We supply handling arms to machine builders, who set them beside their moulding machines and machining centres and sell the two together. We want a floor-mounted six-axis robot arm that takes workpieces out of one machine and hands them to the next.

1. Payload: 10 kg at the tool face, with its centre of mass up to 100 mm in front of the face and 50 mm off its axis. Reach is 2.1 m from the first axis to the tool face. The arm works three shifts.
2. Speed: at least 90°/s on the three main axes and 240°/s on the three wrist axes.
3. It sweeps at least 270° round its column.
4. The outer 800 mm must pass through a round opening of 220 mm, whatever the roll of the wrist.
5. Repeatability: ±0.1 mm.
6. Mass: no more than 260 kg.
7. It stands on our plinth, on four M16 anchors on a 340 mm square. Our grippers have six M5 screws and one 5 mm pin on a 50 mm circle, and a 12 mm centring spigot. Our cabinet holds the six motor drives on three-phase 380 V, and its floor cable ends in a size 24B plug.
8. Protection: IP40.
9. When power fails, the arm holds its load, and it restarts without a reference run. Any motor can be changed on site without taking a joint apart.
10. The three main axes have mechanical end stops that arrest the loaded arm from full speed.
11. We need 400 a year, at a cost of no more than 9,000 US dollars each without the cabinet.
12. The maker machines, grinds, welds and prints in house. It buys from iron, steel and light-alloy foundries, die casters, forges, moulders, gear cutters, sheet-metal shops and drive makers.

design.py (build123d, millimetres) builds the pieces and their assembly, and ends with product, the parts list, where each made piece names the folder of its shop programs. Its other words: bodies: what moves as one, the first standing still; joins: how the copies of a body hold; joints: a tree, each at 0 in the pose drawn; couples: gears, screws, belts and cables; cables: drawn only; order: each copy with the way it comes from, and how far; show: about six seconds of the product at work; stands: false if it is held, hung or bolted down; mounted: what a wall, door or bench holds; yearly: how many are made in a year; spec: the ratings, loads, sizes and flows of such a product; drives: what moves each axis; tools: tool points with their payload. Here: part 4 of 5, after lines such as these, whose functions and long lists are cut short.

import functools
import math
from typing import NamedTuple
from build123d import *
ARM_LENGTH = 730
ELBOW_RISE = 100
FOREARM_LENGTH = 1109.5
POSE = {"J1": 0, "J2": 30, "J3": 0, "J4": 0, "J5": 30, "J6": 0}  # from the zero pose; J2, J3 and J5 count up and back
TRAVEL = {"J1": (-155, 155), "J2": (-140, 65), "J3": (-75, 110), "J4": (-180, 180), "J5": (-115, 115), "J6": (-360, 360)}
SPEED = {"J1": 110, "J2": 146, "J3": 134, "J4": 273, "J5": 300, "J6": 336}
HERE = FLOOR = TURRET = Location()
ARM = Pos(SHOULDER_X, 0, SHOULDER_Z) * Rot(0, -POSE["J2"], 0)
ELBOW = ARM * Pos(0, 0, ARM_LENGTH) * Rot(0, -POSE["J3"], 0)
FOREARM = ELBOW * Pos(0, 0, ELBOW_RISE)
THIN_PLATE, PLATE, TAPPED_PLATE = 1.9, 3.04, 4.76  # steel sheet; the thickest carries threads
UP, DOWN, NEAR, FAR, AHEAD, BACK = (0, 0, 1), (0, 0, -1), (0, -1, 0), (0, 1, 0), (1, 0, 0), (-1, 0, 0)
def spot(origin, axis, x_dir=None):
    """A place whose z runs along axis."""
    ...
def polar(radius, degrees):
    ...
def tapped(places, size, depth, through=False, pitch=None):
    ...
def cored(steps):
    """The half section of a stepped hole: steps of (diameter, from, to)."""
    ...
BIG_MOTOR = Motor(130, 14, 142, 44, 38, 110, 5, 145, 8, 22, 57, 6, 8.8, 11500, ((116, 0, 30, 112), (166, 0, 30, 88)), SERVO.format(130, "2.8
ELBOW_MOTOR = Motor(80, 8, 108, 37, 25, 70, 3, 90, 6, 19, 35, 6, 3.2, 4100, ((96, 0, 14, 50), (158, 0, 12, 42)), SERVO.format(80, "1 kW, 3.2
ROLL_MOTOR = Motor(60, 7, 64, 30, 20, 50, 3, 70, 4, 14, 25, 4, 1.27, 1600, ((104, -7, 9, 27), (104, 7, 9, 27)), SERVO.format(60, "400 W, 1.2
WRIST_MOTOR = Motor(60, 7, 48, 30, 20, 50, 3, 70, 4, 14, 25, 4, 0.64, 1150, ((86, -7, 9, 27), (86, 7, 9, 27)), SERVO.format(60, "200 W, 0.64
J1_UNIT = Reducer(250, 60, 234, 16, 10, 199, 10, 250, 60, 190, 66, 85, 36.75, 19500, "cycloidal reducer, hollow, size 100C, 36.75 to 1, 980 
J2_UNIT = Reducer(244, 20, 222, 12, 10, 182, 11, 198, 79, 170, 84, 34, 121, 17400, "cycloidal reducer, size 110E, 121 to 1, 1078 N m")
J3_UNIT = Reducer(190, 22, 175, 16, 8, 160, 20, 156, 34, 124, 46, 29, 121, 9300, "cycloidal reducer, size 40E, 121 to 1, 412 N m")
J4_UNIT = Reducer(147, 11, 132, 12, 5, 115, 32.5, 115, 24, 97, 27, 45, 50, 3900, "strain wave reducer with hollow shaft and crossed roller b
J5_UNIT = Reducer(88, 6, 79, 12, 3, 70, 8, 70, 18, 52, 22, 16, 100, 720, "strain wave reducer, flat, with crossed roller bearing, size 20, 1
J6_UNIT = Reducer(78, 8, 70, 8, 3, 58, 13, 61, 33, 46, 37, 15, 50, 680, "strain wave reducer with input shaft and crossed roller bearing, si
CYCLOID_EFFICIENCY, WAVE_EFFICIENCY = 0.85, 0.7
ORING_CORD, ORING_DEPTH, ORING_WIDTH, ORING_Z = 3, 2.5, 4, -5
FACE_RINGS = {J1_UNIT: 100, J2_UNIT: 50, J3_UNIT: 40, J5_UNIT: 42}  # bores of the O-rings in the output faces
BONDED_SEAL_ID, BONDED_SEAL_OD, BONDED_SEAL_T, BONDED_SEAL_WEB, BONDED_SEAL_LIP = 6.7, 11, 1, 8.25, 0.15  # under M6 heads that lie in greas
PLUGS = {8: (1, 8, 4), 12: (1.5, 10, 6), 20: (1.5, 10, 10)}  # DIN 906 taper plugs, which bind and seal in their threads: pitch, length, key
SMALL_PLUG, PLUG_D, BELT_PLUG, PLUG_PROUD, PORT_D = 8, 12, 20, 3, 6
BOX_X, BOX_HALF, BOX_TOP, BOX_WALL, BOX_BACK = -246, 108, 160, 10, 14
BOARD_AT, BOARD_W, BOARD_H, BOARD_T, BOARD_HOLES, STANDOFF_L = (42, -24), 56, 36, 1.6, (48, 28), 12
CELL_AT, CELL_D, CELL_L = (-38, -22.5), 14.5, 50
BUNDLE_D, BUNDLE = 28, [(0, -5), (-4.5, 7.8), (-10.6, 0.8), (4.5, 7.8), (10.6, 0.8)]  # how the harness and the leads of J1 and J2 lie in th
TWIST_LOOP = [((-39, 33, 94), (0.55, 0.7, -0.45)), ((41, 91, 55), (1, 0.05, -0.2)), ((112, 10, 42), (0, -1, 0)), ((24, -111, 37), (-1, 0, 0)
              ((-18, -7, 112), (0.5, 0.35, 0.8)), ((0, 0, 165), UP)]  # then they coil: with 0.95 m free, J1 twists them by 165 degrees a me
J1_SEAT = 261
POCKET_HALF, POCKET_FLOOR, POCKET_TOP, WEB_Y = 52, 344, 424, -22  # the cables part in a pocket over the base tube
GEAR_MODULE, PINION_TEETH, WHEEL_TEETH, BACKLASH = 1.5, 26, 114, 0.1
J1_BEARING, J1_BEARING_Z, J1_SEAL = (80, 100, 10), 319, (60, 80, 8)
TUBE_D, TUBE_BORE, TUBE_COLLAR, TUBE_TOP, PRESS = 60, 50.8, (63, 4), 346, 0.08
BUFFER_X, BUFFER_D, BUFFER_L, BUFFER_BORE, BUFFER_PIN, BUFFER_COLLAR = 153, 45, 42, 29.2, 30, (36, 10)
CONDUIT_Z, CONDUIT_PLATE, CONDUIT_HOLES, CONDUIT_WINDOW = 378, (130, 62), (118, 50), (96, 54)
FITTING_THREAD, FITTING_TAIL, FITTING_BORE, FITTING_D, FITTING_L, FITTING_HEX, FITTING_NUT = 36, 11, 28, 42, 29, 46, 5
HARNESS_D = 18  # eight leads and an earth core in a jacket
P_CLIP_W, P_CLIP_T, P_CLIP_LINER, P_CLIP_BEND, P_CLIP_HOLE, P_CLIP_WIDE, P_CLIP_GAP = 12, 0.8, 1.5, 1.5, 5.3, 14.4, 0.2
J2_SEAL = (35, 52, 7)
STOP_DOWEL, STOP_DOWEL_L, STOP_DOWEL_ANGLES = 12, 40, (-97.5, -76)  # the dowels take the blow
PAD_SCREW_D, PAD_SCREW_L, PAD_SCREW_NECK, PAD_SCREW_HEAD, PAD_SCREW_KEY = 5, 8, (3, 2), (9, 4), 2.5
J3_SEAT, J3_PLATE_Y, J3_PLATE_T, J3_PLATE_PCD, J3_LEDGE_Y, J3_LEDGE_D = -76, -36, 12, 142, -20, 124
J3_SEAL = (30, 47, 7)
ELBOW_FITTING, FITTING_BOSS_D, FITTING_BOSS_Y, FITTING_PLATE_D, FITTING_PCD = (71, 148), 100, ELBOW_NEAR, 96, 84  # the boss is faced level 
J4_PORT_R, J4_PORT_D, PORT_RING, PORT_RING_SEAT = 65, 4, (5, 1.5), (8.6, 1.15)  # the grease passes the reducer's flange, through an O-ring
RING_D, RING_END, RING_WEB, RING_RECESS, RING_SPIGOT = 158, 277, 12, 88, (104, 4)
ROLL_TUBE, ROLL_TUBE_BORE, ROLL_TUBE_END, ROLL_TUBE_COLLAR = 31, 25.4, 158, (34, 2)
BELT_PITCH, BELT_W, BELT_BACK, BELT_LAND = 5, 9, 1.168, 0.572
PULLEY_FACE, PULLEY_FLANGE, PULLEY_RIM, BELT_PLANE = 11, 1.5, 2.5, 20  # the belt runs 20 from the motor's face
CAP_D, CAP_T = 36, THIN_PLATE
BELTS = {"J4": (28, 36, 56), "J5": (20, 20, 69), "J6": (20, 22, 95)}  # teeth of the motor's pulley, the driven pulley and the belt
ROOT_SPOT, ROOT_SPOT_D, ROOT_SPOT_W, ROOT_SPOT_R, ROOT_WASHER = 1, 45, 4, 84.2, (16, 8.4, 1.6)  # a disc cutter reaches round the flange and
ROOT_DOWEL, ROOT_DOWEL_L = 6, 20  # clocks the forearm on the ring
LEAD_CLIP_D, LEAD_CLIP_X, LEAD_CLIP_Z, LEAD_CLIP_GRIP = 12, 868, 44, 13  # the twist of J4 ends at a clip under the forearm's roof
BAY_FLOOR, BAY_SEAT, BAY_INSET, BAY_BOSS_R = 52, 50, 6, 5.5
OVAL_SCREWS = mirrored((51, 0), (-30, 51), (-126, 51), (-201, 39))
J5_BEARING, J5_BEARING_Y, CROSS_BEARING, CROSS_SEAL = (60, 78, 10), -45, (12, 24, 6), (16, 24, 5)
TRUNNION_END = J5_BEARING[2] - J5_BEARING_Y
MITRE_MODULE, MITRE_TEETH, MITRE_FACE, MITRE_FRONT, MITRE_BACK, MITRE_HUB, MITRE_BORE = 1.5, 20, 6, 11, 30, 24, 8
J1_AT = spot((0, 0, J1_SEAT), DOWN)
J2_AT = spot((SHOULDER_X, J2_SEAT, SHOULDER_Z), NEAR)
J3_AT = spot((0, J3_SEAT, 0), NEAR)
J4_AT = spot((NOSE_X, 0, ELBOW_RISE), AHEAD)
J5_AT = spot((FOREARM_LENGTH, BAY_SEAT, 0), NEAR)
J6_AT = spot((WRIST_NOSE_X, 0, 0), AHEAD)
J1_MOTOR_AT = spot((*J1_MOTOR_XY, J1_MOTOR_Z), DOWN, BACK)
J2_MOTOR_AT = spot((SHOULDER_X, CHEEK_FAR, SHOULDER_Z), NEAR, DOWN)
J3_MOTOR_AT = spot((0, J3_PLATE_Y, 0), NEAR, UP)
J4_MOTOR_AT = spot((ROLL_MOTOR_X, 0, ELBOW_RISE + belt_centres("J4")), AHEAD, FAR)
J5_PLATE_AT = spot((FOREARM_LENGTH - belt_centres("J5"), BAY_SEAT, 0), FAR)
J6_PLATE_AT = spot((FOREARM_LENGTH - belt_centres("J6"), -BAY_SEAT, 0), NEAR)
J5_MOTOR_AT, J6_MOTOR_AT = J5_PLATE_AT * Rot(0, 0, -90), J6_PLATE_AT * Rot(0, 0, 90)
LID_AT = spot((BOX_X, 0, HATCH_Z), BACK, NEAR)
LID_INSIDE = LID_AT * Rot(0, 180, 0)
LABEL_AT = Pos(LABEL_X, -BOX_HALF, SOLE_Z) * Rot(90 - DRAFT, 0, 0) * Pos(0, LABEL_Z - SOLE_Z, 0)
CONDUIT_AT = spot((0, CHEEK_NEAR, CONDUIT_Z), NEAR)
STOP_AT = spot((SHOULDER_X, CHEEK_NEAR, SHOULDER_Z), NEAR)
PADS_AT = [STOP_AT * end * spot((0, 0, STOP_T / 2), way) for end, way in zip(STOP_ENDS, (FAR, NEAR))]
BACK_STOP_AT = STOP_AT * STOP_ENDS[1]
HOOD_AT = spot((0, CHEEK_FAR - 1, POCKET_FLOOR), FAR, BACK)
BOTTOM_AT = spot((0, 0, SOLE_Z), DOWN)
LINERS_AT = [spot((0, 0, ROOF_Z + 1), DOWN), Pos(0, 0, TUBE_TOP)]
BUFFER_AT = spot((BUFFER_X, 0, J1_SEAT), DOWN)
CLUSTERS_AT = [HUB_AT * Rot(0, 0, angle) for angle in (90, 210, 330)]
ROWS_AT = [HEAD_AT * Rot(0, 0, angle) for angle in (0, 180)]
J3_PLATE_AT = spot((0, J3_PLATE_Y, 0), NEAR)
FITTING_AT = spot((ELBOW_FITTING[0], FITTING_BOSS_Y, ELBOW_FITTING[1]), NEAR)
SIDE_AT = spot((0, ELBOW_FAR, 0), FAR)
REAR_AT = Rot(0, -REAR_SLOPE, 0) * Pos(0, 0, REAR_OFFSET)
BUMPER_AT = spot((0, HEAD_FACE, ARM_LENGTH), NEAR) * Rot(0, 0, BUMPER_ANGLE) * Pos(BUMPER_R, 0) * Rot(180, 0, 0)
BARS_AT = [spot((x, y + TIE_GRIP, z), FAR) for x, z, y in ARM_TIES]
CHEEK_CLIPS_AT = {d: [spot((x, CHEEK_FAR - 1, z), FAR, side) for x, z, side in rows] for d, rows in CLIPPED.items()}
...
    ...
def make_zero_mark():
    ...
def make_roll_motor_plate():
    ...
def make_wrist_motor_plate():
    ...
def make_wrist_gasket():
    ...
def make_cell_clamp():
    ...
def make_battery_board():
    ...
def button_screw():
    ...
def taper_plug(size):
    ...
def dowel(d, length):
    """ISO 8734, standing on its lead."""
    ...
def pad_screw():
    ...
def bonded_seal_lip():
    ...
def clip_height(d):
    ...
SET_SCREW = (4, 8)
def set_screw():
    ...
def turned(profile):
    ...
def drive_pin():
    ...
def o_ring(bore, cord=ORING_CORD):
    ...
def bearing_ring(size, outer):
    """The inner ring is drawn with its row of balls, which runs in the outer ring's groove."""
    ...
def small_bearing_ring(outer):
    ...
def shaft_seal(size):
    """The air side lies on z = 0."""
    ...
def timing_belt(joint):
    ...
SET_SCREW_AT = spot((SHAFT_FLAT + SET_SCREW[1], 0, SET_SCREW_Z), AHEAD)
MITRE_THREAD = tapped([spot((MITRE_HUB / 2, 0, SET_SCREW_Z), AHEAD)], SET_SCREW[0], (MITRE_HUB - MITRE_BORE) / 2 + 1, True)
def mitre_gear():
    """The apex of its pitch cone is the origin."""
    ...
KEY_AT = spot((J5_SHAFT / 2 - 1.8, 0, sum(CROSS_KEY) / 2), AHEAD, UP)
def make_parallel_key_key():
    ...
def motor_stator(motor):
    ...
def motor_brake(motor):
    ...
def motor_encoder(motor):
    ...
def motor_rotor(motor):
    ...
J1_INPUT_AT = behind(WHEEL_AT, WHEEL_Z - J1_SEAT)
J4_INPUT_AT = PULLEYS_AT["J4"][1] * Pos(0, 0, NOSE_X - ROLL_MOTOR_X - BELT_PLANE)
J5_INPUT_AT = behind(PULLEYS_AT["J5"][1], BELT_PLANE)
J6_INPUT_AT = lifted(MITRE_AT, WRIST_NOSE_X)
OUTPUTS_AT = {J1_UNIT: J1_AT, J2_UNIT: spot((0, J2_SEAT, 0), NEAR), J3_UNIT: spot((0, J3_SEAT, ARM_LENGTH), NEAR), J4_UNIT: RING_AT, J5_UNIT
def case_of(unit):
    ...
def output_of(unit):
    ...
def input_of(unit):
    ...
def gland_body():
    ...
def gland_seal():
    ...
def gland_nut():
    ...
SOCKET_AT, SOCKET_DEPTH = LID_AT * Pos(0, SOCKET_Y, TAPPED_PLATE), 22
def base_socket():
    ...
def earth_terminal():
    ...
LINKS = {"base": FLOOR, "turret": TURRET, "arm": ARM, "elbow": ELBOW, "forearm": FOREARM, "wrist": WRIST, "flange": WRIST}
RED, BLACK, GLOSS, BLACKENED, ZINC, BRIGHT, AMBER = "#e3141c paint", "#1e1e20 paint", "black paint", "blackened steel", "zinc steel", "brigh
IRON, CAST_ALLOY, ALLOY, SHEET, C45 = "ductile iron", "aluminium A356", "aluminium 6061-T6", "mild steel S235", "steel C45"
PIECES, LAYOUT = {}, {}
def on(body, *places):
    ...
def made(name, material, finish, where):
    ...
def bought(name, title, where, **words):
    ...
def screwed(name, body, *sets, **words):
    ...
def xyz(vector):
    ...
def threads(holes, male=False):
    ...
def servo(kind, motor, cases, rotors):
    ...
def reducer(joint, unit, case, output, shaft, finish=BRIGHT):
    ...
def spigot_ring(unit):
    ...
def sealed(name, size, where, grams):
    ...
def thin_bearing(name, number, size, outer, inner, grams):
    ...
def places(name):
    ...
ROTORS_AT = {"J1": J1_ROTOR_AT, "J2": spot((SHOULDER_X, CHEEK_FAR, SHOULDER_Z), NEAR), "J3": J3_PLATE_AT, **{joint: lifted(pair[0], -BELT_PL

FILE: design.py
ROTOR = {joint: on(f"{joint} rotor", place) for joint, place in ROTORS_AT.items()}
CAPPED = [("J4 rotor", PULLEYS_AT["J4"][0]), ("J5 rotor", PULLEYS_AT["J5"][0]), ("J6 rotor", PULLEYS_AT["J6"][0]), ("J5 input", PULLEYS_AT["J5"][1]), ("cross shaft", lifted(CROSS_AT, BAY_SEAT + BELT_PLANE))]
PORTS = {PLUG_D: on("turret", TURRET_PLUG_AT, J2_OUTLET_AT) + on("arm", HUB_PLUG_AT) + on("elbow", J3_OUTLET_AT, *NOSE_PLUGS_AT),
         SMALL_PLUG: on("base", J1_OUTLET_AT) + on("arm", J3_INLET_AT) + on("wrist", *MITRE_PLUGS_AT), BELT_PLUG: on("elbow", BELT_PORT_AT)}
CLIPS = [("Power", 9, on("turret", *CHEEK_CLIPS_AT[9]), 5.2, 1), ("Signal", 6, on("turret", *CHEEK_CLIPS_AT[6]), 4.4, 0.7), ("Bundle", BUNDLE_D, on("base", BUNDLE_CLIP_AT), 9.8, 3),
         ("Harness", HARNESS_D, on("arm", *HARNESS_CLIPS_AT), 7.4, 2), ("Lead", LEAD_CLIP_D, on("forearm", LEAD_CLIP_AT), 5.8, 1.4)]  # with the grams of band and liner
GLANDS = [("turret", CONDUIT_AT), ("elbow", FITTING_AT)]
J5_BEARING_AT = spot((0, J5_BEARING_Y, 0), NEAR)

made("Base", IRON, BLACK, on("base"))
made("Base tube", C45, BRIGHT, on("base"))
made("Tube liner", "acetal (POM)", "white plastic", on("base", *LINERS_AT))
made("Bottom plate", SHEET, ZINC, on("base", BOTTOM_AT))
made("Rating plate", "aluminium 5052-H32", GLOSS, on("base", LABEL_AT))
made("Connector lid", SHEET, BLACK, on("base", LID_AT))
made("Battery lid", SHEET, BLACK, on("base", LID_AT))
made("Cell clamp", "galvanised steel DX51D", ZINC, on("base", CLAMP_AT))
made("Battery board", "FR4", "green plastic", on("base", BOARD_ON))
made("Turret", IRON, RED, on("turret"))
made("Centre gear", "case-hardening steel 16MnCr5", BRIGHT, on("J1 input", WHEEL_AT))
made("Pinion", "case-hardening steel 16MnCr5", BRIGHT, ROTOR["J1"])
made("Pinion washer", SHEET, ZINC, on("J1 rotor", PINION_END))
made("Buffer pin", C45, ZINC, on("turret", BUFFER_AT))
made("Base buffer", "TPU", AMBER, on("turret", lifted(BUFFER_AT, BUFFER_COLLAR[1])))
made("Buffer washer", SHEET, ZINC, on("turret", BUFFER_END))
made("Cable hood", "PA12", "black plastic", on("turret", HOOD_AT))
made("Conduit plate", SHEET, BLACKENED, on("turret", CONDUIT_AT))
made("Stop block", C45, BLACKENED, on("turret", STOP_AT))
made("Back stop block", C45, BLACKENED, on("turret", BACK_STOP_AT))
made("Stop pad", "TPU", AMBER, on("turret", *PADS_AT))
made("Upper arm", IRON, RED, on("arm"))
made("Shoulder washer", SHEET, BLACKENED, on("arm", *CLUSTERS_AT))
made("Elbow washer", SHEET, BLACKENED, on("arm", *ROWS_AT))
made("Harness bar", SHEET, ZINC, on("arm", *BARS_AT))
made("Nut plate", SHEET, ZINC, on("forearm", LEAD_NUT_AT))
made("Elbow pad", "TPU", AMBER, on("arm", BUMPER_AT))
made("Elbow housing", CAST_ALLOY, RED, on("elbow"))
made("Motor flange", ALLOY, "aluminium", on("elbow", J3_PLATE_AT))
made("Elbow side cover", CAST_ALLOY, GLOSS, on("elbow", SIDE_AT))
made("Elbow rear cover", CAST_ALLOY, GLOSS, on("elbow", REAR_AT))
made("Conduit flange", SHEET, BLACKENED, on("elbow", FITTING_AT))
made("Roll motor plate", SHEET, ZINC, on("elbow", J4_MOTOR_AT))
made("Roll motor pulley", ALLOY, "aluminium", on(*CAPPED[0]))
made("Roll pulley", ALLOY, "aluminium", on("J4 input", ROLL_PULLEY_AT))
made("Roll ring", C45, BLACKENED, on("forearm", RING_AT))
made("Roll tube", ALLOY, "aluminium", on("forearm", RING_AT))
made("Forearm", CAST_ALLOY, RED, on("forearm"))
made("Wrist motor plate", SHEET, ZINC, on("forearm", J5_PLATE_AT, J6_PLATE_AT))
made("Wrist motor pulley", ALLOY, "aluminium", on(*CAPPED[1]) + on(*CAPPED[2]))
made("Bend pulley", ALLOY, "aluminium", on(*CAPPED[3]))
made("Cross pulley", ALLOY, "aluminium", on(*CAPPED[4]))
made("Pulley cap", SHEET, ZINC, [copy for body, place in CAPPED for copy in on(body, lifted(place, PULLEY_FACE / 2))])
made("Wrist gasket", "rubber NBR", "black rubber", on("forearm", *GASKETS_AT))
made("Wrist cover", CAST_ALLOY, GLOSS, on("forearm", *OVALS_AT))
made("Wrist body", CAST_ALLOY, RED, on("wrist"))
made("Wrist washer", SHEET, ZINC, on("wrist", J5_WASHER_AT))
made("Trunnion", C45, BRIGHT, on("wrist", TRUNNION_AT))
made("Bearing retainer", SHEET, ZINC, on("wrist", lifted(TRUNNION_AT, TRUNNION_END)))
made("Cross shaft", C45, BRIGHT, on("cross shaft", CROSS_AT))
made("Bearing spacer", C45, BRIGHT, on("cross shaft", TRUNNION_AT))
made("Tool flange", C45, BLACKENED, on("flange", TOOL_AT))
made("Zero mark", SHEET, BLACKENED, on("flange", MARK_AT))

servo("Main", BIG_MOTOR, on("turret", J1_MOTOR_AT, J2_MOTOR_AT), ROTOR["J1"] + ROTOR["J2"])
servo("Elbow", ELBOW_MOTOR, on("elbow", J3_MOTOR_AT), ROTOR["J3"])
servo("Roll", ROLL_MOTOR, on("elbow", J4_MOTOR_AT), ROTOR["J4"])
servo("Wrist", WRIST_MOTOR, on("forearm", J5_MOTOR_AT, J6_MOTOR_AT), ROTOR["J5"] + ROTOR["J6"])
reducer("J1", J1_UNIT, on("turret", J1_AT), on("base", J1_AT), on("J1 input", J1_INPUT_AT))
reducer("J2", J2_UNIT, on("turret", J2_AT), on("arm", OUTPUTS_AT[J2_UNIT]), on("J2 rotor", J2_AT))
reducer("J3", J3_UNIT, on("elbow", J3_AT), on("arm", OUTPUTS_AT[J3_UNIT]), on("J3 rotor", J3_AT))
reducer("J4", J4_UNIT, on("elbow", J4_AT), on("forearm", RING_AT), on("J4 input", J4_INPUT_AT))
reducer("J5", J5_UNIT, on("forearm", J5_AT), on("wrist", OUTPUTS_AT[J5_UNIT]), on("J5 input", J5_INPUT_AT))
reducer("J6", J6_UNIT, on("wrist", J6_AT), on("flange", J6_AT), on("J6 input", J6_INPUT_AT), BLACKENED)
for joint, unit, body, place in (("J1", J1_UNIT, "turret", J1_AT), ("J2", J2_UNIT, "turret", J2_AT), ("J3", J3_UNIT, "elbow", J3_AT), ("J6", J6_UNIT, "wrist", J6_AT)):
    bought(f"{joint} case O-ring", f"ORING {spigot_ring(unit):g}x{ORING_CORD}", on(body, lifted(place, ORING_Z)))
for joint, unit, body in (("J1", J1_UNIT, "base"), ("J2", J2_UNIT, "arm"), ("J3", J3_UNIT, "arm"), ("J5", J5_UNIT, "wrist")):
    bought(f"{joint} face O-ring", f"ORING {FACE_RINGS[unit]}x{ORING_CORD}", on(body, lifted(OUTPUTS_AT[unit], unit.output_h - ORING_DEPTH / 2)))
bought("J1 motor O-ring", f"ORING {BIG_MOTOR.pilot}x{ORING_CORD}", on("turret", lifted(J1_MOTOR_AT, ORING_DEPTH / 2)))
bought("Motor flange O-ring", f"ORING {spigot_ring(J3_UNIT):g}x{ORING_CORD}", on("elbow", lifted(J3_PLATE_AT, J3_PLATE_T / 2)))
bought("Port O-ring", "ORING {}x{}".format(*PORT_RING), on("elbow", *[lifted(place, -PORT_RING_SEAT[1] / 2) for place in J4_PORTS_AT]))
bought("Trunnion O-ring", f"ORING {TRUNNION_GROOVE[0]:g}x{ORING_CORD}", on("wrist", lifted(TRUNNION_AT, TRUNNION_GROOVE[1] + ORING_WIDTH / 2)))
BONDED = [(body, lifted(place, -BONDED_SEAL_T)) for body, screws in (("J2 rotor", J2_DRAW_SCREW), ("J3 rotor", J3_DRAW_SCREW), ("elbow", J3_PLATE_SCREWS)) for place in screws.places]
for part, material, finish, grams in (("ring", ZINC, ZINC, 0.32), ("lip", "rubber", "black", 0.023)):
    bought(f"Bonded seal {part}", "bonded seal M6, 6.7 x 11 x 1, nitrile, 400 bar", [copy for body, place in BONDED for copy in on(body, place)], material=material, finish=finish, grams=grams)
for kind, size, where, band, liner in CLIPS:
    bought(f"{kind} clip band", f"{'pipe clip DIN 3016,' if size >= HARNESS_D else 'P-clip'} {size} mm, band 12 wide, rubber-lined steel, M5", where, material=ZINC, finish=ZINC, grams=band)
    bought(f"{kind} clip liner", PIECES[f"{kind} clip band"]["bought"], where, material="rubber", finish="black rubber", grams=liner)

sealed("J1 seal", J1_SEAL, on("turret", lifted(J1_AT, -J1_SEAL_FLOOR)), 40)
sealed("J2 seal", J2_SEAL, on("turret", lifted(J2_MOTOR_AT, TURRET_J2_MOTOR_SEATS[1][1] - J2_SEAL[2])), 18)
sealed("J3 seal", J3_SEAL, on("elbow", lifted(J3_PLATE_AT, J3_SEAL_Z)), 16)
sealed("Cross seal", CROSS_SEAL, on("wrist", behind(TRUNNION_AT, -CROSS_SEAL_Z)), 3)
thin_bearing("J1 bearing", 6816, J1_BEARING, on("turret", Pos(0, 0, J1_BEARING_Z)), on("J1 input", Pos(0, 0, J1_BEARING_Z)), 150)
thin_bearing("J5 bearing", "6812-2RS", J5_BEARING, on("forearm", Pos(FOREARM_LENGTH, 0, 0) * J5_BEARING_AT), on("wrist", J5_BEARING_AT), 105)
bought("Cross bearing outer ring", "BEARING 6901", on("wrist", *[lifted(TRUNNION_AT, z) for z in CROSS_BEARINGS_Z]))
bought("Cross bearing inner ring", "BEARING 6901", on("cross shaft", *[lifted(TRUNNION_AT, z) for z in CROSS_BEARINGS_Z]))
for joint, body in (("J4", "elbow"), ("J5", "forearm"), ("J6", "forearm")):
    teeth = BELTS[joint][2]
    bought(f"{joint} belt", f"timing belt round-tooth 5 mm, {BELT_W} wide, endless, {teeth * BELT_PITCH} long, {teeth} teeth", on(body, BELTS_AT[joint]),
           material="rubber", finish="black rubber", grams=round(0.15 * teeth))
bought("Mitre gear", f"mitre gear, module {MITRE_MODULE}, {MITRE_TEETH} teeth, hardened, bore {MITRE_BORE}", on("cross shaft", CROSS_AT) + on("J6 input", MITRE_AT),
       material="alloy steel", finish=BLACKENED, grams=60, threads=threads(MITRE_THREAD))
bought("Set screw", "ISO4026 M{}x{}".format(*SET_SCREW), on("cross shaft", CROSS_AT * SET_SCREW_AT) + on("J6 input", MITRE_AT * SET_SCREW_AT))
bought("Cross key", "parallel key DIN6885 A 3 x 3 x 16, steel C45", on("cross shaft", CROSS_AT * KEY_AT), material=C45, finish=BRIGHT, grams=1.08)
bought("Cap screw", f"ISO7380 M{CAP_SCREW}x{CAP_SCREW_L}", [copy for body, place in CAPPED for copy in on(body, lifted(place, PULLEY_FACE / 2 + CAP_T))], finish=ZINC)
for name, size, grams in (("Grease plug", PLUG_D, 6.9), ("Small plug", SMALL_PLUG, 2.5), ("Belt plug", BELT_PLUG, 20)):
    bought(name, "taper screw plug DIN906 M{}x{:g}, steel, hexagon socket {}".format(size, *PLUGS[size][::2]), [(body, lifted(place, PLUG_PROUD)) for body, place in PORTS[size]],
           material=SHEET, finish=ZINC, grams=grams, threads=[{**thread, "taper": "1:16"} for thread in threads(tapped([HERE], size, PLUGS[size][1], pitch=PLUGS[size][0]), True)])
for name, body, size, length, where, grams in (("Stop dowel", "turret", STOP_DOWEL, STOP_DOWEL_L, STOP_DOWELS_AT + BACK_DOWELS_AT, 35), ("Root dowel", "forearm", ROOT_DOWEL, ROOT_DOWEL_L, [ROOT_DOWEL_AT], 4.4)):
    bought(name, f"hardened dowel pin {size} m6 x {length}, steel, ISO 8734", on(body, *[lifted(place, -length / 2) for place in where]), material="hardened steel", finish=BRIGHT, grams=grams)
bought("Pad screw", "shoulder screw 5 x 6, M4, 12.9", on("turret", *PAD_SCREWS.places, *BACK_PAD_SCREWS.places) + on("arm", *BUMPER_SCREWS.places), material="alloy steel 12.9", finish=ZINC, grams=3.4,
       threads=threads(tapped([Pos(0, 0, -PAD_SCREW_NECK[1])], PAD_SCREWS.size, PAD_SCREW_L - PAD_SCREW_NECK[1]), True))
GLAND = f"brass conduit gland M{FITTING_THREAD} x 1.5 with sealing insert, cable {HARNESS_D} mm"
bought("Gland", GLAND, [c for body, place in GLANDS for c in on(body, lifted(place, PLATE))], material="brass", finish="nickel-plated", grams=150,
       threads=threads(tapped([HERE], FITTING_THREAD, FITTING_TAIL, pitch=1.5), True))
bought("Gland seal", GLAND, LAYOUT["Gland"], material="rubber", finish="black rubber", grams=7)
bought("Gland nut", f"brass locknut M{FITTING_THREAD} x 1.5", [c for body, place in GLANDS for c in on(body, behind(place))], material="brass", finish="nickel-plated", grams=30,
       threads=threads(tapped([Pos(0, 0, FITTING_NUT)], FITTING_THREAD, FITTING_NUT, pitch=1.5)))
bought("Base socket", "heavy-duty connector size 24B, bulkhead housing with two latches, keyed, earth on the frame; modules of 20 x 500 V 16 A, 12 x 10 A and 2 x 25 signal contacts",
       on("base", SOCKET_AT), material="aluminium", finish="grey paint", grams=420)
bought("Encoder cell", "lithium thionyl chloride cell ER14505, 3.6 V 2.4 Ah, in a shrink sleeve, with lead and keyed plug", on("base", *[CLAMP_AT * spot((side * CELL_D / 2, -CELL_L / 2, CELL_D / 2), FAR) for side in (-1, 1)]),
       material="steel", finish="purple plastic", grams=19)
bought("Earth terminal", "bare ring terminal 2.5 mm2, M4", on("base", EARTH_AT) + on("arm", ARM_EARTH_AT), material="copper, tinned", finish="tin", grams=1.2)
bought("Standoff", f"STANDOFF M3x{STANDOFF_L}", on("base", *STANDOFFS_AT))
bought("Drive pin", "grooved pin 2 x 5, round head, steel, ISO 8746", on("base", *LABEL_RIVETS), material=SHEET, finish=ZINC, grams=0.2)
bought("Root washer", f"ISO7089 M{ROOT_SCREWS.size}", on("forearm", *ROOT_WASHERS_AT), finish=ZINC)

screwed("Carrier screw", "base", J1_CARRIER_SCREWS)
screwed("Lid screw", "base", CONNECTOR_LID_SCREWS, BATTERY_LID_SCREWS)
screwed("Socket screw", "base", SOCKET_SCREWS)
screwed("Clamp screw", "base", CLAMP_SCREWS)
screwed("Board screw", "base", BOARD_SCREWS)
screwed("Earth screw", "base", EARTH_SCREW)
screwed("Bundle clip screw", "base", BUNDLE_CLIP_SCREW)
screwed("Bottom screw", "base", BOTTOM_SCREWS)
screwed("J1 case screw", "turret", J1_CASE_SCREWS)
screwed("J1 motor screw", "turret", J1_MOTOR_SCREWS)
screwed("Gear screw", "J1 input", WHEEL_SCREWS)
screwed("Pinion screw", "J1 rotor", PINION_SCREW)
screwed("Buffer screw", "turret", BUFFER_SCREW)
screwed("Conduit screw", "turret", CONDUIT_SCREWS)
screwed("J2 case screw", "turret", J2_CASE_SCREWS)
screwed("J2 motor screw", "turret", J2_MOTOR_SCREWS)
screwed("J2 draw screw", "J2 rotor", J2_DRAW_SCREW)
screwed("J3 draw screw", "J3 rotor", J3_DRAW_SCREW)
screwed("Stop screw", "turret", STOP_SCREWS, BACK_SCREWS)
screwed("Hood screw", "turret", HOOD_SCREWS)
screwed("Clip screw", "turret", CLIP_SCREWS)
screwed("Shoulder screw", "arm", HUB_SCREWS, material="alloy steel 12.9")  # zinc flake, tightened to 65 N m on dry joint faces: J2 drives the arm by their friction
screwed("Elbow screw", "arm", HEAD_SCREWS)
screwed("Tie screw", "arm", TIE_SCREWS)
screwed("Harness clip screw", "arm", HARNESS_CLIP_SCREWS)
screwed("Arm earth screw", "arm", ARM_EARTH_SCREW)
screwed("J3 case screw", "elbow", J3_CASE_SCREWS)
screwed("Motor flange screw", "elbow", J3_PLATE_SCREWS)
screwed("J3 motor screw", "elbow", J3_MOTOR_SCREWS)
screwed("Conduit flange screw", "elbow", FITTING_SCREWS)
screwed("Side cover screw", "elbow", SIDE_SCREWS)
screwed("Rear cover screw", "elbow", REAR_COVER_SCREWS)
screwed("Nose screw", "elbow", NOSE_SCREW)
screwed("J4 case screw", "elbow", J4_CASE_SCREWS)
screwed("J4 motor screw", "elbow", J4_MOTOR_SCREWS)
screwed("J4 plate screw", "elbow", J4_PLATE_SCREWS)
screwed("Roll pulley screw", "J4 input", ROLL_PULLEY_SCREWS)
screwed("Ring screw", "forearm", RING_SCREWS)
screwed("Root screw", "forearm", ROOT_SCREWS)
screwed("Lead clip screw", "forearm", LEAD_CLIP_SCREW)
screwed("J5 case screw", "forearm", J5_CASE_SCREWS)
screwed("Wrist motor screw", "forearm", J5_MOTOR_SCREWS, J6_MOTOR_SCREWS)
screwed("Wrist plate screw", "forearm", J5_PLATE_SCREWS, J6_PLATE_SCREWS)
screwed("Wrist cover screw", "forearm", OVAL_COVER_SCREWS)
screwed("J5 output screw", "wrist", J5_OUTPUT_SCREWS)
screwed("Trunnion screw", "wrist", TRUNNION_SCREWS)
screwed("J6 case screw", "wrist", J6_CASE_SCREWS)
screwed("Tool flange screw", "flange", TOOL_SCREWS)
screwed("Mark screw", "flange", MARK_SCREWS)


# ================================================================ joints, cables and order of assembly
def copies(*names):
    return [f"{name}-{k + 1}" for name in names for k in range(len(LAYOUT[name]))]


def place_of(copy):
    name, number = copy.rsplit("-", 1)
    return LAYOUT[name][int(number) - 1][1]


def hinge(name, parent, body, place):
    joint = {"name": name, "type": "hinge", "on": parent, "moves": body, "at": xyz(place.position), "axis": [round(v, 8) for v in Plane(place).z_dir]}
    return {**joint, "range": [end - POSE[name] for end in TRAVEL[name]]} if name in TRAVEL else joint


SPINNERS = {"J1 input": "Centre gear-1", "J1 rotor": "Main motor rotor-1", "J2 rotor": "Main motor rotor-2", "J3 rotor": "Elbow motor rotor-1", "J4 input": "J4 reducer input-1", "J4 rotor": "Roll motor rotor-1",
            "J5 input": "Bend pulley-1", "J5 rotor": "Wrist motor rotor-1", "J6 rotor": "Wrist motor rotor-2", "cross shaft": "Cross pulley-1", "J6 input": "J6 reducer input-1"}
UNITS = {"J1": J1_UNIT, "J2": J2_UNIT, "J3": J3_UNIT, "J4": J4_UNIT, "J5": J5_UNIT, "J6": J6_UNIT}
FIRST_STAGE = {"J1": WHEEL_TEETH / PINION_TEETH, "J2": 1, "J3": 1, **{joint: teeth[1] / teeth[0] for joint, teeth in BELTS.items()}}


def drive(joint, kind, number, motor, rated, peak):
    """rated and peak: what the reducer bears, N m. A servo motor gives three times its torque for a moment."""
    gives = motor.torque * FIRST_STAGE[joint] * UNITS[joint].ratio * (WAVE_EFFICIENCY if joint in BELTS else CYCLOID_EFFICIENCY)
    return {"joint": joint, "by": [f"{kind} motor stator-{number}", f"{kind} motor rotor-{number}"], "rated": int(min(gives, rated)), "peak": int(min(3 * gives, peak)), "speed": SPEED[joint], "brake": True}


def geared(follower, joint, sense):
    return {"follows": follower, "drive": joint, "ratio": sense * UNITS[joint].ratio, "between": [f"{joint} reducer input-1", f"{joint} reducer output-1"], "unit": True}


def cable(d, *stretches, finish="black rubber", bend=3.3):
    """Each stretch is a link and the corners of the way in it, which are bent to a radius of bend diameters; a corner with a direction is a point that the cable passes so."""
    through = []
    for body, corners in stretches:
        frame = Plane(LINKS[body])
        mark = lambda point, way: through.append([body, xyz(frame.from_local_coords(point)), xyz(frame.from_local_coords(Vector(way).normalized()) - frame.origin)])
        if len(tuple(corners[0])) == 2:
            for point, way in corners:
                mark(point, way)
            continue
        points = [Vector(corner) for corner in corners]
        ways = [(b - a).normalized() for a, b in zip(points, points[1:])]
        mark(points[0], ways[0])
        for point, before, after in zip(points[1:], ways, ways[1:]):
            reach = bend * d * math.tan(math.radians(before.get_angle(after)) / 2)
            mark(point - before * reach, before)
            mark(point + after * reach, after)
        mark(points[-1], ways[-1])
    return {"d": d, "finish": finish, "through": through}


SOCKET_X = BOX_X - TAPPED_PLATE + SOCKET_DEPTH
BOARD_TOP, SOCKET_BACK = STANDOFF_L - TAPPED_PLATE + BOARD_T, SOCKET_DEPTH - TAPPED_PLATE
BOARD_PLUGS = [(-14, 8), (0, 8), (14, 8)]  # cell, cell, encoders
BUNDLE_TOP = Vector(0, 8, J1_SEAT + 40)  # leans away from the gland, for the harness's bend
BREAKOUT = Vector(26, -5, 108)  # the harness's jacket ends here in the elbow, and its eight leads run on to their motors without a joint


def up_the_base(k, pin_y):
    """A cable of the bundle: from the socket through the clip and round the coil, in which it keeps its place, to the top of the base tube."""
    marks, across, last = [], Vector(BUNDLE[k]), Vector(UP)
    for point, way in [(in_clip(BUNDLE_CLIP_AT, BUNDLE_D), AHEAD), *TWIST_LOOP][::-1]:
        way = Vector(way).normalized()
        if way != last:
            across, last = across.rotate(Axis((0, 0, 0), last.cross(way)), last.get_angle(way)), way
        marks.insert(0, (Vector(point) + across, way))
    return ("base", [((SOCKET_X, pin_y, marks[0][0].Z), AHEAD), (marks[0][0] - (P_CLIP_WIDE, 0, 0), AHEAD), *marks]), ("turret", [(BUNDLE_TOP + BUNDLE[k], UP)])


def in_clip(place, d):
    return lifted(place, clip_height(d)).position


def plug_of(place, motor, k, side=(0, 0, 0)):
    """Where a lead ends: on top of a motor's plug, or on the side of it."""
    back, y, d, high = motor.plugs[k]
    return (place * Pos(high - 9 * any(side), y, -back)).position + Vector(side) * d / 2


def main_lead(d, k, pin_y, clip, *corners):
    x, y, _ = BUNDLE_TOP + BUNDLE[k]
    return cable(d, *up_the_base(k, pin_y), ("turret", [(x, y, TUBE_TOP - 20), (x, y, clip.Z), (math.copysign(POCKET_HALF - 12, clip.X), clip.Y, clip.Z), *corners]))


def branch(angle, run):
    """The first two corners of a lead that leaves the harness's end; with no angle, it lies in the middle."""
    x, z = (0, 0) if angle is None else polar(5.8, angle)
    return BREAKOUT + (x, 0, z), BREAKOUT + (x, run, z)


def wrist_lead(d, angle, y, z, plug):
    """A slack loop in the elbow, through the roll tube to the clip, and over the motors to its plug."""
    start, turn_off = branch(angle, 52 + 2 * y)
    clip, over, side = in_clip(LEAD_CLIP_AT, LEAD_CLIP_D) + (0, y, z), plug.Z + 3.5 * d, math.copysign(1, plug.Y)
    return cable(d, ("elbow", [start, turn_off, (75 + 2 * y, turn_off.Y, ELBOW_RISE + z), (110 + y, y, ELBOW_RISE + z), (ROLL_TUBE_END, y, ELBOW_RISE + z)]),
                 ("forearm", [(RING_END + 200, y, z), (700, y, z), clip - (18, 0, 0), clip + (12, 0, 0), (plug.X, side, over), (plug.X, plug.Y, over), plug]))


def lid_lead(d, finish, *corners):
    return cable(d, ("base", [tuple((LID_INSIDE * Pos(*corner)).position) for corner in corners]), finish=finish)


def cell_lead(k, high):
    x, end, (u, v) = CELL_AT[0] + (k - 0.5) * CELL_D, CELL_AT[1] + CELL_L / 2, BOARD_PLUGS[k]
    pad = (BOARD_AT[0] + u, BOARD_AT[1] + v)
    return lid_lead(1.5, "red plastic", (x, end, 9), (x, end + 5.5, 9), (x, end + 5.5, high), (*pad, high), (*pad, BOARD_TOP))

def all_cables():
    j1, j2 = plug_of(J1_MOTOR_AT, BIG_MOTOR, 0, DOWN), plug_of(J2_MOTOR_AT, BIG_MOTOR, 0, BACK)
    e1, e2 = plug_of(J1_MOTOR_AT, BIG_MOTOR, 1, NEAR), plug_of(J2_MOTOR_AT, BIG_MOTOR, 1, BACK)
    j3, e3, j4, e4, j5, e5, j6, e6 = (plug_of(place, motor, k) for place, motor in ((J3_MOTOR_AT, ELBOW_MOTOR), (J4_MOTOR_AT, ROLL_MOTOR), (J5_MOTOR_AT, WRIST_MOTOR), (J6_MOTOR_AT, WRIST_MOTOR)) for k in (0, 1))
    p1, p2, s1, s2 = (in_clip(place, d) for d, pair in CHEEK_CLIPS_AT.items() for place in pair)
    low, high = (in_clip(place, HARNESS_D) for place in HARNESS_CLIPS_AT)
    (u, v), (x, z), out = EARTH_XY, ELBOW_FITTING, (BOARD_AT[0] + BOARD_PLUGS[2][0], BOARD_AT[1] + BOARD_PLUGS[2][1])
    top, lug = BUNDLE_TOP + BUNDLE[0], [(ARM_EARTH_AT * Pos(LUG_L - LUG_W / 2 + run, 0, LUG_TUBE / 2)).position for run in (0, 12)]
    harness = cable(HARNESS_D, *up_the_base(0, 22),
                    ("turret", [top + (0, 0, 10), (0, top.Y, CONDUIT_Z + 1.5), (0, -76, CONDUIT_Z - 0.5)]),
                    ("turret", [((45, -240, 372), (0.8, -0.6, 0.1))]),
                    ("arm", [((-15, -218, 8), (0.1, 0.7, 0.7))]),
                    ("arm", [low - (0, 0, 10), low + (0, 0, 25), (-21, -183, 350), (-13, -177, 550), high - (0, 0, 25), high + (0, 0, 10)]),
                    ("arm", [((5, -197, ARM_LENGTH), (0.25, -0.5, 0.85))]),
                    ("elbow", [((x - 20, -210, z - 48), (0.4, 0.3, 0.85))]),
                    ("elbow", [(x, -143, z), (x, -84, z), BREAKOUT - (0, 30, 0), BREAKOUT]), bend=3.1)
    return [
        harness,
        main_lead(9, 1, 38, p1, (p1.X - 38, p1.Y, p1.Z), (p1.X - 38, j1.Y, p1.Z), j1),
        main_lead(6, 2, -18, s1, (s1.X - 28, s1.Y, s1.Z), (s1.X - 28, 40, 450), (e1.X, 60, e1.Z), e1),
        main_lead(9, 3, 4, p2, (p2.X + 38, p2.Y, p2.Z), (p2.X + 38, j2.Y, j2.Z), j2),
        main_lead(6, 4, -38, s2, (s2.X + 28, s2.Y, s2.Z), (s2.X + 28, e2.Y, e2.Z), e2),
        cable(7, ("elbow", [*branch(None, 20), (j3.X, j3.Y, 100), j3])),
        cable(4, ("elbow", [*branch(205, 100), (e3.X, e3.Y, 85), e3])),
        cable(5, ("elbow", [*branch(103, 70), (j4.X, 65, j4.Z), j4])),
        cable(4, ("elbow", [*branch(154, 82), (e4.X, 77, e4.Z), e4])),
        wrist_lead(5, 0, -2.6, 2.6, j5), wrist_lead(4, 309, -2.6, -2.6, e5), wrist_lead(5, 51, 2.6, 2.6, j6), wrist_lead(4, 257, 2.6, -2.6, e6),
        cable(3, ("arm", [*lug, (40, low.Y + 14, 55), low + (10.5, 0, -34), low + (10.5, 0, -12)]), finish="green plastic"),  # the harness's earth core for the upper arm
        cell_lead(0, 28), cell_lead(1, 32),
        lid_lead(2, "red plastic", (*out, BOARD_TOP), (*out, 80), (48, 22, 80), (48, 22, SOCKET_BACK)),  # long enough to lay the battery lid down
        lid_lead(3, "green plastic", (u, v + LUG_L - LUG_W / 2, LUG_TUBE / 2), (u, 46, LUG_TUBE / 2), (u, 46, 42), (-46, 38, 42), (-46, 38, SOCKET_BACK)),
    ]


def put(names, travel, along=None, sense=1):
    """Pieces or copies come along the z of a copy's place: the first one's, unless another is named."""
    items = [copy for name in ([names] if isinstance(names, str) else names) for copy in (copies(name) if name in LAYOUT else [name])]
    return {"put": items, "from": [round(sense * v, 8) for v in Plane(place_of(along or items[0])).z_dir], "travel": travel}


def first(*names):
    return {"put": put(names, 0)["put"]}


def group(name, along, sense, travel, *steps):
    return [{"group": name, "steps": [s for step in steps for s in (step if isinstance(step, list) else [step])]}, put("@" + name, travel, along, sense)]


def motor_parts(kind, k=1):
    return [f"{kind} motor {part}-{k}" for part in ("stator", "brake", "encoder", "rotor")]


def reducer_parts(joint):
    return [f"{joint} reducer {part}" for part in ("case", "output", "input")]


def some(name, k, count):
    return copies(name)[k * count:(k + 1) * count]


def stretched(name):
    return {"put": copies(name), "in_place": "opened"}  # an O-ring is stretched over its spigot into the groove


def both(name, parts, *numbers):
    return [f"{name} {part}-{k}" for k in numbers for part in parts]


def bonded(numbers, travel):
    return put(both("Bonded seal", ("ring", "lip"), *numbers), travel)


def beside_the_tube(copy, home):
    """A screw or washer of the forearm's root is laid in between two ribs, and then pushed home."""
    along = Plane(place_of(copy)).z_dir
    out = place_of(copy).position - FOREARM.position
    return {"put": [copy], "path": [xyz(along * home), xyz((out - along * out.dot(along)).normalized() * 70)]}


def by_way(items, link, *moves):
    """Moves in a link's frame, from the place outward."""
    return {"put": items, "path": [xyz((link * Pos(*move)).position - link.position) for move in moves]}


def clip(kind, k=1):
    return both(f"{kind} clip", ("band", "liner"), k)


def harness_bar(k, *moves):
    """The bar is clipped to the harness outside, and drawn into the arm with it."""
    return [{"group": f"harness bar {k}", "steps": [first(f"Harness bar-{k}"), put(clip("Harness", k), 10), put(f"Harness clip screw-{k}", 15)]}, by_way([f"@harness bar {k}"], ARM, *moves)]


def stop(name, block, k):
    return [*group(name, f"{block}-1", 1, 80, first(block), put(f"Stop pad-{k + 1}", 10), put(some("Pad screw", k, 2), 30)), put(some("Stop screw", k, 2), 80)]


def caps(*numbers):
    return [step for k in numbers for step in (put(f"Pulley cap-{k}", 15), put(f"Cap screw-{k}", 20))]


def gland(name, panel, k):
    return group(name, panel, 1, 30, first(panel), put([f"Gland-{k}", f"Gland seal-{k}"], 20), put(f"Gland nut-{k}", 15))


def wrist_drive(joint, k):
    motor = f"Wrist motor stator-{k + 1}"
    return [*group(f"{joint} motor", motor, 1, 140, first(*motor_parts("Wrist", k + 1)), put(f"Wrist motor plate-{k + 1}", 35), put(some("Wrist motor screw", k, 4), 110),
                   put(f"Wrist motor pulley-{k + 1}", 30)), put(some("Wrist plate screw", k, 4), 40)]


def all_steps():
    steps = [
        first("Base"), put("Base tube", 40), put("Tube liner-1", 190), put("Tube liner-2", 20), put("Rating plate", 10), put("Drive pin", 10), put("Small plug-1", 100),
        group("turret", "Turret-1", 1, 200, first("Turret"), put("J1 seal", 90),
              group("J1 gear", "J1 reducer case-1", 1, 90, first(*reducer_parts("J1")), stretched("J1 case O-ring"), put("J1 face O-ring", 10), put("Centre gear", 10), put("Gear screw", 30),
                    put(["J1 bearing outer ring", "J1 bearing inner ring"], 15)),
              put("J1 case screw", 90), by_way(copies("Cable hood"), TURRET, (0, 0.5, 0), (0, 0, 30), (0, 40, 0)), put("Hood screw", 20), [put(clip(kind, k), 15) for kind in ("Power", "Signal") for k in (1, 2)], put("Clip screw", 15),
              put("J1 motor O-ring", 10, sense=-1),
              group("J1 motor", "Main motor stator-1", -1, 280, first(*motor_parts("Main")), put("Pinion", 60), put("Pinion washer", 10), put("Pinion screw", 20)),
              put("J1 motor screw", 250), put("Buffer pin", 35), put("Base buffer", 50), put("Buffer washer", 10), put("Buffer screw", 110), put("Grease plug-1", 15)),
        put("Carrier screw", 220), put(clip("Bundle"), 150), put("Bundle clip screw", 150),
        put("J2 seal", 25, sense=-1), put("Grease plug-2", 15),
        group("J2 gear", "J2 reducer case-1", 1, 70, first(*reducer_parts("J2")), stretched("J2 case O-ring"), put("J2 face O-ring", 10)),
        put("J2 case screw", 90), put(motor_parts("Main", 2), 70, sense=-1), put("J2 motor screw", 250), bonded([1], 20), put("J2 draw screw", 90),
        put("Stop dowel", 50), stop("front stop", "Stop block", 0), stop("back stop", "Back stop block", 1),
        gland("turret gland", "Conduit plate-1", 1), put("Conduit screw", 20),
        put("Upper arm", 30, "J2 reducer output-1"), put("Shoulder washer", 110), put("Shoulder screw", 130), put("Grease plug-3", 110), put("Small plug-2", 30),
        put("Earth terminal-2", 110), put("Arm earth screw", 110), put("Elbow pad", 40), put(some("Pad screw", 2, 2), 25),
        harness_bar(1, (0, 4, 0), (0, 0, -70), (0, -60, 0)), harness_bar(2, (0, 4, 0), (11, 5, 25), (0, 4, 5), (0, 0, 52), (0, -70, 0)), put("Tie screw", 30),
        group("elbow", "J3 reducer case-1", -1, 40, first("Elbow housing"),
              group("motor flange", "Motor flange-1", 1, 90, first("Motor flange"), put("J3 seal", 15), stretched("Motor flange O-ring")),
              bonded(range(3, 9), 80), put("Motor flange screw", 100),
              group("J3 gear", "J3 reducer case-1", 1, 90, first(*reducer_parts("J3")), stretched("J3 case O-ring"), put("J3 face O-ring", 10)), put("J3 case screw", 60),
              put(motor_parts("Elbow"), 220, sense=-1), put("J3 motor screw", 190), bonded([2], 20), put("J3 draw screw", 80),
              put("Port O-ring", 10), group("J4 gear", "J4 reducer case-1", 1, 70, first(*reducer_parts("J4")), put("Roll pulley", 10), put("Roll pulley screw", 25)), put("J4 case screw", 30),
              by_way(copies("J4 belt"), ELBOW, (-70, 0, 0), (0, 0, 30), (-200, 0, 0)),
              group("J4 motor", "Roll motor stator-1", -1, 300, first(*motor_parts("Roll")), put("Roll motor plate", 35), put("J4 motor screw", 120), put("Roll motor pulley", 30), caps(1)),
              put("J4 plate screw", 260), put("Belt plug", 20), put("Nose screw", 20), [put(copy, 15) for copy in some("Grease plug", 1, 3)],
              gland("elbow gland", "Conduit flange-1", 2), put("Conduit flange screw", 20)),
        put("Elbow washer", 80), put("Elbow screw", 100),
        group("roll ring", "Roll ring-1", 1, 130, first("Roll ring"), put("Root dowel", 20), put("Roll tube", 130)), put("Ring screw", 50),  # dowel and tube are pressed in with the ring on an anvil
        group("forearm", "Roll ring-1", 1, 30, first("Forearm"),
              *[by_way(items, FOREARM, (0, 0, -lift), (45, -10, 0), (0, -130, 0)) for items, lift in ((clip("Lead"), 25), (copies("Nut plate"), 30))], put("Lead clip screw", 30),
              group("wrist body", "J6 reducer case-1", 1, 160, first("Wrist body"), put("Small plug-3", 15), put("Small plug-4", 15)),
              group("J5 gear", "J5 reducer case-1", -1, 60, first(*reducer_parts("J5")), put("J5 face O-ring", 10)), put("J5 case screw", 35), put("Wrist washer", 110), put("J5 output screw", 110),
              group("trunnion", "Trunnion-1", 1, 80, first("Trunnion"), stretched("Trunnion O-ring"), put("Cross seal", 20),
                    put(["Cross bearing outer ring-1", "Cross bearing inner ring-1"], 10, sense=-1), put("Bearing spacer", 25), put(["Cross bearing outer ring-2", "Cross bearing inner ring-2"], 10),
                    put("Cross shaft", 50, sense=-1), put("Cross key", 10), put("Mitre gear-1", 25, sense=-1), put("Set screw-1", 15)),
              put(["J5 bearing outer ring", "J5 bearing inner ring"], 35), put("Bearing retainer", 30), put("Trunnion screw", 40),
              put("Cross pulley", 30), put("Bend pulley", 30),
              group("J6 gear", "J6 reducer case-1", 1, 70, first(*reducer_parts("J6")), stretched("J6 case O-ring"), put("Mitre gear-2", 25, sense=-1), put("Set screw-2", 15)),
              put("J6 case screw", 50), put("Tool flange", 10), put("Tool flange screw", 30), put("Zero mark", 10), put("Mark screw", 10),
              wrist_drive("J5", 0), wrist_drive("J6", 1), put("J5 belt", 20), put("J6 belt", 20), caps(2, 3, 4, 5)),
        [beside_the_tube(copy, home) for name, home in (("Root washer", 1), ("Root screw", 40)) for copy in copies(name)],
        *[[put(f"Wrist gasket-{k + 1}", 20), put(f"Wrist cover-{k + 1}", 25), put(some("Wrist cover screw", k, len(OVAL_SCREWS)), 30)] for k in (0, 1)],
        put("Elbow side cover", 60), put("Side cover screw", 70),
        put("Elbow rear cover", 20), put("Rear cover screw", 35),
        group("connector lid", "Connector lid-1", 1, 50, first("Connector lid"), put("Base socket", 30), put("Socket screw", 40), put("Earth terminal-1", 10), put("Earth screw", 10)),
        put(some("Lid screw", 0, 4), 20),
        group("battery lid", "Battery lid-1", 1, 50, first("Battery lid"), put("Standoff", 15, sense=-1), put("Battery board", 10), put("Board screw", 10),
              put("Encoder cell-1", 20, "Cell clamp-1"), put("Encoder cell-2", 20, "Cell clamp-1"), put("Cell clamp", 25), put("Clamp screw", 20)),
        put(some("Lid screw", 1, 4), 20), put("Bottom plate", 20), put("Bottom screw", 20),
    ]
    return [s for step in steps for s in (step if isinstance(step, list) else [step])]


if __name__ == "__main__":
    assembly = Compound(children=[
        *[p * make_base() for p in places("Base")],  # Base
        *[p * make_base_tube() for p in places("Base tube")],  # Base tube
        *[p * make_tube_liner() for p in places("Tube liner")],  # Tube liner
        *[p * make_bottom_plate() for p in places("Bottom plate")],  # Bottom plate
        *[p * make_rating_plate() for p in places("Rating plate")],  # Rating plate
        *[p * make_connector_lid() for p in places("Connector lid")],  # Connector lid
        *[p * make_battery_lid() for p in places("Battery lid")],  # Battery lid
        *[p * make_cell_clamp() for p in places("Cell clamp")],  # Cell clamp
        *[p * make_battery_board() for p in places("Battery board")],  # Battery board
        *[p * make_turret() for p in places("Turret")],  # Turret
        *[p * make_centre_gear() for p in places("Centre gear")],  # Centre gear
        *[p * make_pinion() for p in places("Pinion")],  # Pinion
        *[p * make_pinion_washer() for p in places("Pinion washer")],  # Pinion washer
        *[p * make_buffer_pin() for p in places("Buffer pin")],  # Buffer pin
        *[p * make_base_buffer() for p in places("Base buffer")],  # Base buffer
        *[p * make_buffer_washer() for p in places("Buffer washer")],  # Buffer washer
        *[p * make_cable_hood() for p in places("Cable hood")],  # Cable hood
        *[p * make_conduit_plate() for p in places("Conduit plate")],  # Conduit plate
        *[p * make_stop_block() for p in places("Stop block")],  # Stop block
        *[p * make_back_stop_block() for p in places("Back stop block")],  # Back stop block
        *[p * make_stop_pad() for p in places("Stop pad")],  # Stop pad
        *[p * make_upper_arm() for p in places("Upper arm")],  # Upper arm
        *[p * make_shoulder_washer() for p in places("Shoulder washer")],  # Shoulder washer
        *[p * make_elbow_washer() for p in places("Elbow washer")],  # Elbow washer
        *[p * make_harness_bar() for p in places("Harness bar")],  # Harness bar
        *[p * make_nut_plate() for p in places("Nut plate")],  # Nut plate
        *[p * make_elbow_housing() for p in places("Elbow housing")],  # Elbow housing
        *[p * make_motor_flange() for p in places("Motor flange")],  # Motor flange
        *[p * make_elbow_side_cover() for p in places("Elbow side cover")],  # Elbow side cover
        *[p * make_elbow_rear_cover() for p in places("Elbow rear cover")],  # Elbow rear cover
        *[p * make_conduit_flange() for p in places("Conduit flange")],  # Conduit flange
        *[p * make_elbow_pad() for p in places("Elbow pad")],  # Elbow pad
        *[p * make_roll_motor_plate() for p in places("Roll motor plate")],  # Roll motor plate
        *[p * make_roll_motor_pulley() for p in places("Roll motor pulley")],  # Roll motor pulley
        *[p * make_roll_pulley() for p in places("Roll pulley")],  # Roll pulley
        *[p * make_roll_ring() for p in places("Roll ring")],  # Roll ring
        *[p * make_roll_tube() for p in places("Roll tube")],  # Roll tube
        *[p * make_forearm() for p in places("Forearm")],  # Forearm
        *[p * make_wrist_motor_plate() for p in places("Wrist motor plate")],  # Wrist motor plate
        *[p * make_wrist_motor_pulley() for p in places("Wrist motor pulley")],  # Wrist motor pulley
        *[p * make_bend_pulley() for p in places("Bend pulley")],  # Bend pulley
        *[p * make_cross_pulley() for p in places("Cross pulley")],  # Cross pulley
        *[p * make_pulley_cap() for p in places("Pulley cap")],  # Pulley cap
        *[p * make_wrist_gasket() for p in places("Wrist gasket")],  # Wrist gasket
        *[p * make_wrist_cover() for p in places("Wrist cover")],  # Wrist cover
        *[p * make_wrist_body() for p in places("Wrist body")],  # Wrist body
        *[p * make_wrist_washer() for p in places("Wrist washer")],  # Wrist washer
        *[p * make_trunnion() for p in places("Trunnion")],  # Trunnion
        *[p * make_bearing_retainer() for p in places("Bearing retainer")],  # Bearing retainer
        *[p * make_cross_shaft() for p in places("Cross shaft")],  # Cross shaft
        *[p * make_bearing_spacer() for p in places("Bearing spacer")],  # Bearing spacer
        *[p * make_tool_flange() for p in places("Tool flange")],  # Tool flange
        *[p * make_zero_mark() for p in places("Zero mark")],  # Zero mark
        *[p * motor_stator(BIG_MOTOR) for p in places("Main motor stator")],  # Main motor stator
        *[p * motor_brake(BIG_MOTOR) for p in places("Main motor brake")],  # Main motor brake
        *[p * motor_encoder(BIG_MOTOR) for p in places("Main motor encoder")],  # Main motor encoder
        *[p * motor_rotor(BIG_MOTOR) for p in places("Main motor rotor")],  # Main motor rotor
        *[p * motor_stator(ELBOW_MOTOR) for p in places("Elbow motor stator")],  # Elbow motor stator
        *[p * motor_brake(ELBOW_MOTOR) for p in places("Elbow motor brake")],  # Elbow motor brake
        *[p * motor_encoder(ELBOW_MOTOR) for p in places("Elbow motor encoder")],  # Elbow motor encoder
        *[p * motor_rotor(ELBOW_MOTOR) for p in places("Elbow motor rotor")],  # Elbow motor rotor
        *[p * motor_stator(ROLL_MOTOR) for p in places("Roll motor stator")],  # Roll motor stator
        *[p * motor_brake(ROLL_MOTOR) for p in places("Roll motor brake")],  # Roll motor brake
        *[p * motor_encoder(ROLL_MOTOR) for p in places("Roll motor encoder")],  # Roll motor encoder
        *[p * motor_rotor(ROLL_MOTOR) for p in places("Roll motor rotor")],  # Roll motor rotor
        *[p * motor_stator(WRIST_MOTOR) for p in places("Wrist motor stator")],  # Wrist motor stator
        *[p * motor_brake(WRIST_MOTOR) for p in places("Wrist motor brake")],  # Wrist motor brake
        *[p * motor_encoder(WRIST_MOTOR) for p in places("Wrist motor encoder")],  # Wrist motor encoder
        *[p * motor_rotor(WRIST_MOTOR) for p in places("Wrist motor rotor")],  # Wrist motor rotor
        *[p * case_of(J1_UNIT) for p in places("J1 reducer case")],  # J1 reducer case
        *[p * output_of(J1_UNIT) for p in places("J1 reducer output")],  # J1 reducer output
        *[p * input_of(J1_UNIT) for p in places("J1 reducer input")],  # J1 reducer input
        *[p * case_of(J2_UNIT) for p in places("J2 reducer case")],  # J2 reducer case
        *[p * output_of(J2_UNIT) for p in places("J2 reducer output")],  # J2 reducer output
        *[p * input_of(J2_UNIT) for p in places("J2 reducer input")],  # J2 reducer input
        *[p * case_of(J3_UNIT) for p in places("J3 reducer case")],  # J3 reducer case
        *[p * output_of(J3_UNIT) for p in places("J3 reducer output")],  # J3 reducer output
        *[p * input_of(J3_UNIT) for p in places("J3 reducer input")],  # J3 reducer input

        *[p * case_of(J4_UNIT) for p in places("J4 reducer case")],  # J4 reducer case
        *[p * output_of(J4_UNIT) for p in places("J4 reducer output")],  # J4 reducer output
        *[p * input_of(J4_UNIT) for p in places("J4 reducer input")],  # J4 reducer input
        *[p * case_of(J5_UNIT) for p in places("J5 reducer case")],  # J5 reducer case
        *[p * output_of(J5_UNIT) for p in places("J5 reducer output")],  # J5 reducer output
        *[p * input_of(J5_UNIT) for p in places("J5 reducer input")],  # J5 reducer input
        *[p * case_of(J6_UNIT) for p in places("J6 reducer case")],  # J6 reducer case
        *[p * output_of(J6_UNIT) for p in places("J6 reducer output")],  # J6 reducer output
        *[p * input_of(J6_UNIT) for p in places("J6 reducer input")],  # J6 reducer input
        *[p * o_ring(spigot_ring(J1_UNIT)) for p in places("J1 case O-ring")],  # J1 case O-ring
        *[p * o_ring(spigot_ring(J2_UNIT)) for p in places("J2 case O-ring")],  # J2 case O-ring
        *[p * o_ring(spigot_ring(J3_UNIT)) for p in places("J3 case O-ring")],  # J3 case O-ring
        *[p * o_ring(spigot_ring(J6_UNIT)) for p in places("J6 case O-ring")],  # J6 case O-ring
        *[p * o_ring(FACE_RINGS[J1_UNIT]) for p in places("J1 face O-ring")],  # J1 face O-ring
        *[p * o_ring(FACE_RINGS[J2_UNIT]) for p in places("J2 face O-ring")],  # J2 face O-ring
        *[p * o_ring(FACE_RINGS[J3_UNIT]) for p in places("J3 face O-ring")],  # J3 face O-ring
        *[p * o_ring(FACE_RINGS[J5_UNIT]) for p in places("J5 face O-ring")],  # J5 face O-ring
        *[p * shaft_seal(J1_SEAL) for p in places("J1 seal")],  # J1 seal
        *[p * shaft_seal(J2_SEAL) for p in places("J2 seal")],  # J2 seal
        *[p * shaft_seal(J3_SEAL) for p in places("J3 seal")],  # J3 seal
        *[p * shaft_seal(CROSS_SEAL) for p in places("Cross seal")],  # Cross seal
        *[p * bearing_ring(J1_BEARING, True) for p in places("J1 bearing outer ring")],  # J1 bearing outer ring
        *[p * bearing_ring(J1_BEARING, False) for p in places("J1 bearing inner ring")],  # J1 bearing inner ring
        *[p * bearing_ring(J5_BEARING, True) for p in places("J5 bearing outer ring")],  # J5 bearing outer ring
        *[p * bearing_ring(J5_BEARING, False) for p in places("J5 bearing inner ring")],  # J5 bearing inner ring
        *[p * small_bearing_ring(True) for p in places("Cross bearing outer ring")],  # Cross bearing outer ring
        *[p * small_bearing_ring(False) for p in places("Cross bearing inner ring")],  # Cross bearing inner ring
        *[p * timing_belt("J4") for p in places("J4 belt")],  # J4 belt
        *[p * timing_belt("J5") for p in places("J5 belt")],  # J5 belt
        *[p * timing_belt("J6") for p in places("J6 belt")],  # J6 belt
        *[p * mitre_gear() for p in places("Mitre gear")],  # Mitre gear
        *[p * set_screw() for p in places("Set screw")],  # Set screw
        *[p * make_parallel_key_key() for p in places("Cross key")],  # Cross key
        *[p * button_screw() for p in places("Cap screw")],  # Cap screw
        *[p * taper_plug(PLUG_D) for p in places("Grease plug")],  # Grease plug
        *[p * taper_plug(SMALL_PLUG) for p in places("Small plug")],  # Small plug
        *[p * taper_plug(BELT_PLUG) for p in places("Belt plug")],  # Belt plug
        *[p * dowel(STOP_DOWEL, STOP_DOWEL_L) for p in places("Stop dowel")],  # Stop dowel
        *[p * dowel(ROOT_DOWEL, ROOT_DOWEL_L) for p in places("Root dowel")],  # Root dowel
        *[p * gland_body() for p in places("Gland")],  # Gland
        *[p * gland_seal() for p in places("Gland seal")],  # Gland seal
        *[p * gland_nut() for p in places("Gland nut")],  # Gland nut
        *[p * base_socket() for p in places("Base socket")],  # Base socket
        *[p * turned(cored([(CELL_D, 0, CELL_L)])) for p in places("Encoder cell")],  # Encoder cell
        *[p * earth_terminal() for p in places("Earth terminal")],  # Earth terminal
        *[p * tube(STANDOFF_D, BOARD_SCREWS.size, STANDOFF_L) for p in places("Standoff")],  # Standoff
        *[p * drive_pin() for p in places("Drive pin")],  # Drive pin
        *[p * tube(*ROOT_WASHER) for p in places("Root washer")],  # Root washer
        *[p * pad_screw() for p in places("Pad screw")],  # Pad screw
        *[p * o_ring(BIG_MOTOR.pilot) for p in places("J1 motor O-ring")],  # J1 motor O-ring
        *[p * o_ring(spigot_ring(J3_UNIT)) for p in places("Motor flange O-ring")],  # Motor flange O-ring
        *[p * o_ring(*PORT_RING) for p in places("Port O-ring")],  # Port O-ring
        *[p * o_ring(TRUNNION_GROOVE[0]) for p in places("Trunnion O-ring")],  # Trunnion O-ring
        *[p * tube(BONDED_SEAL_OD, BONDED_SEAL_WEB, BONDED_SEAL_T) for p in places("Bonded seal ring")],  # Bonded seal ring
        *[p * bonded_seal_lip() for p in places("Bonded seal lip")],  # Bonded seal lip
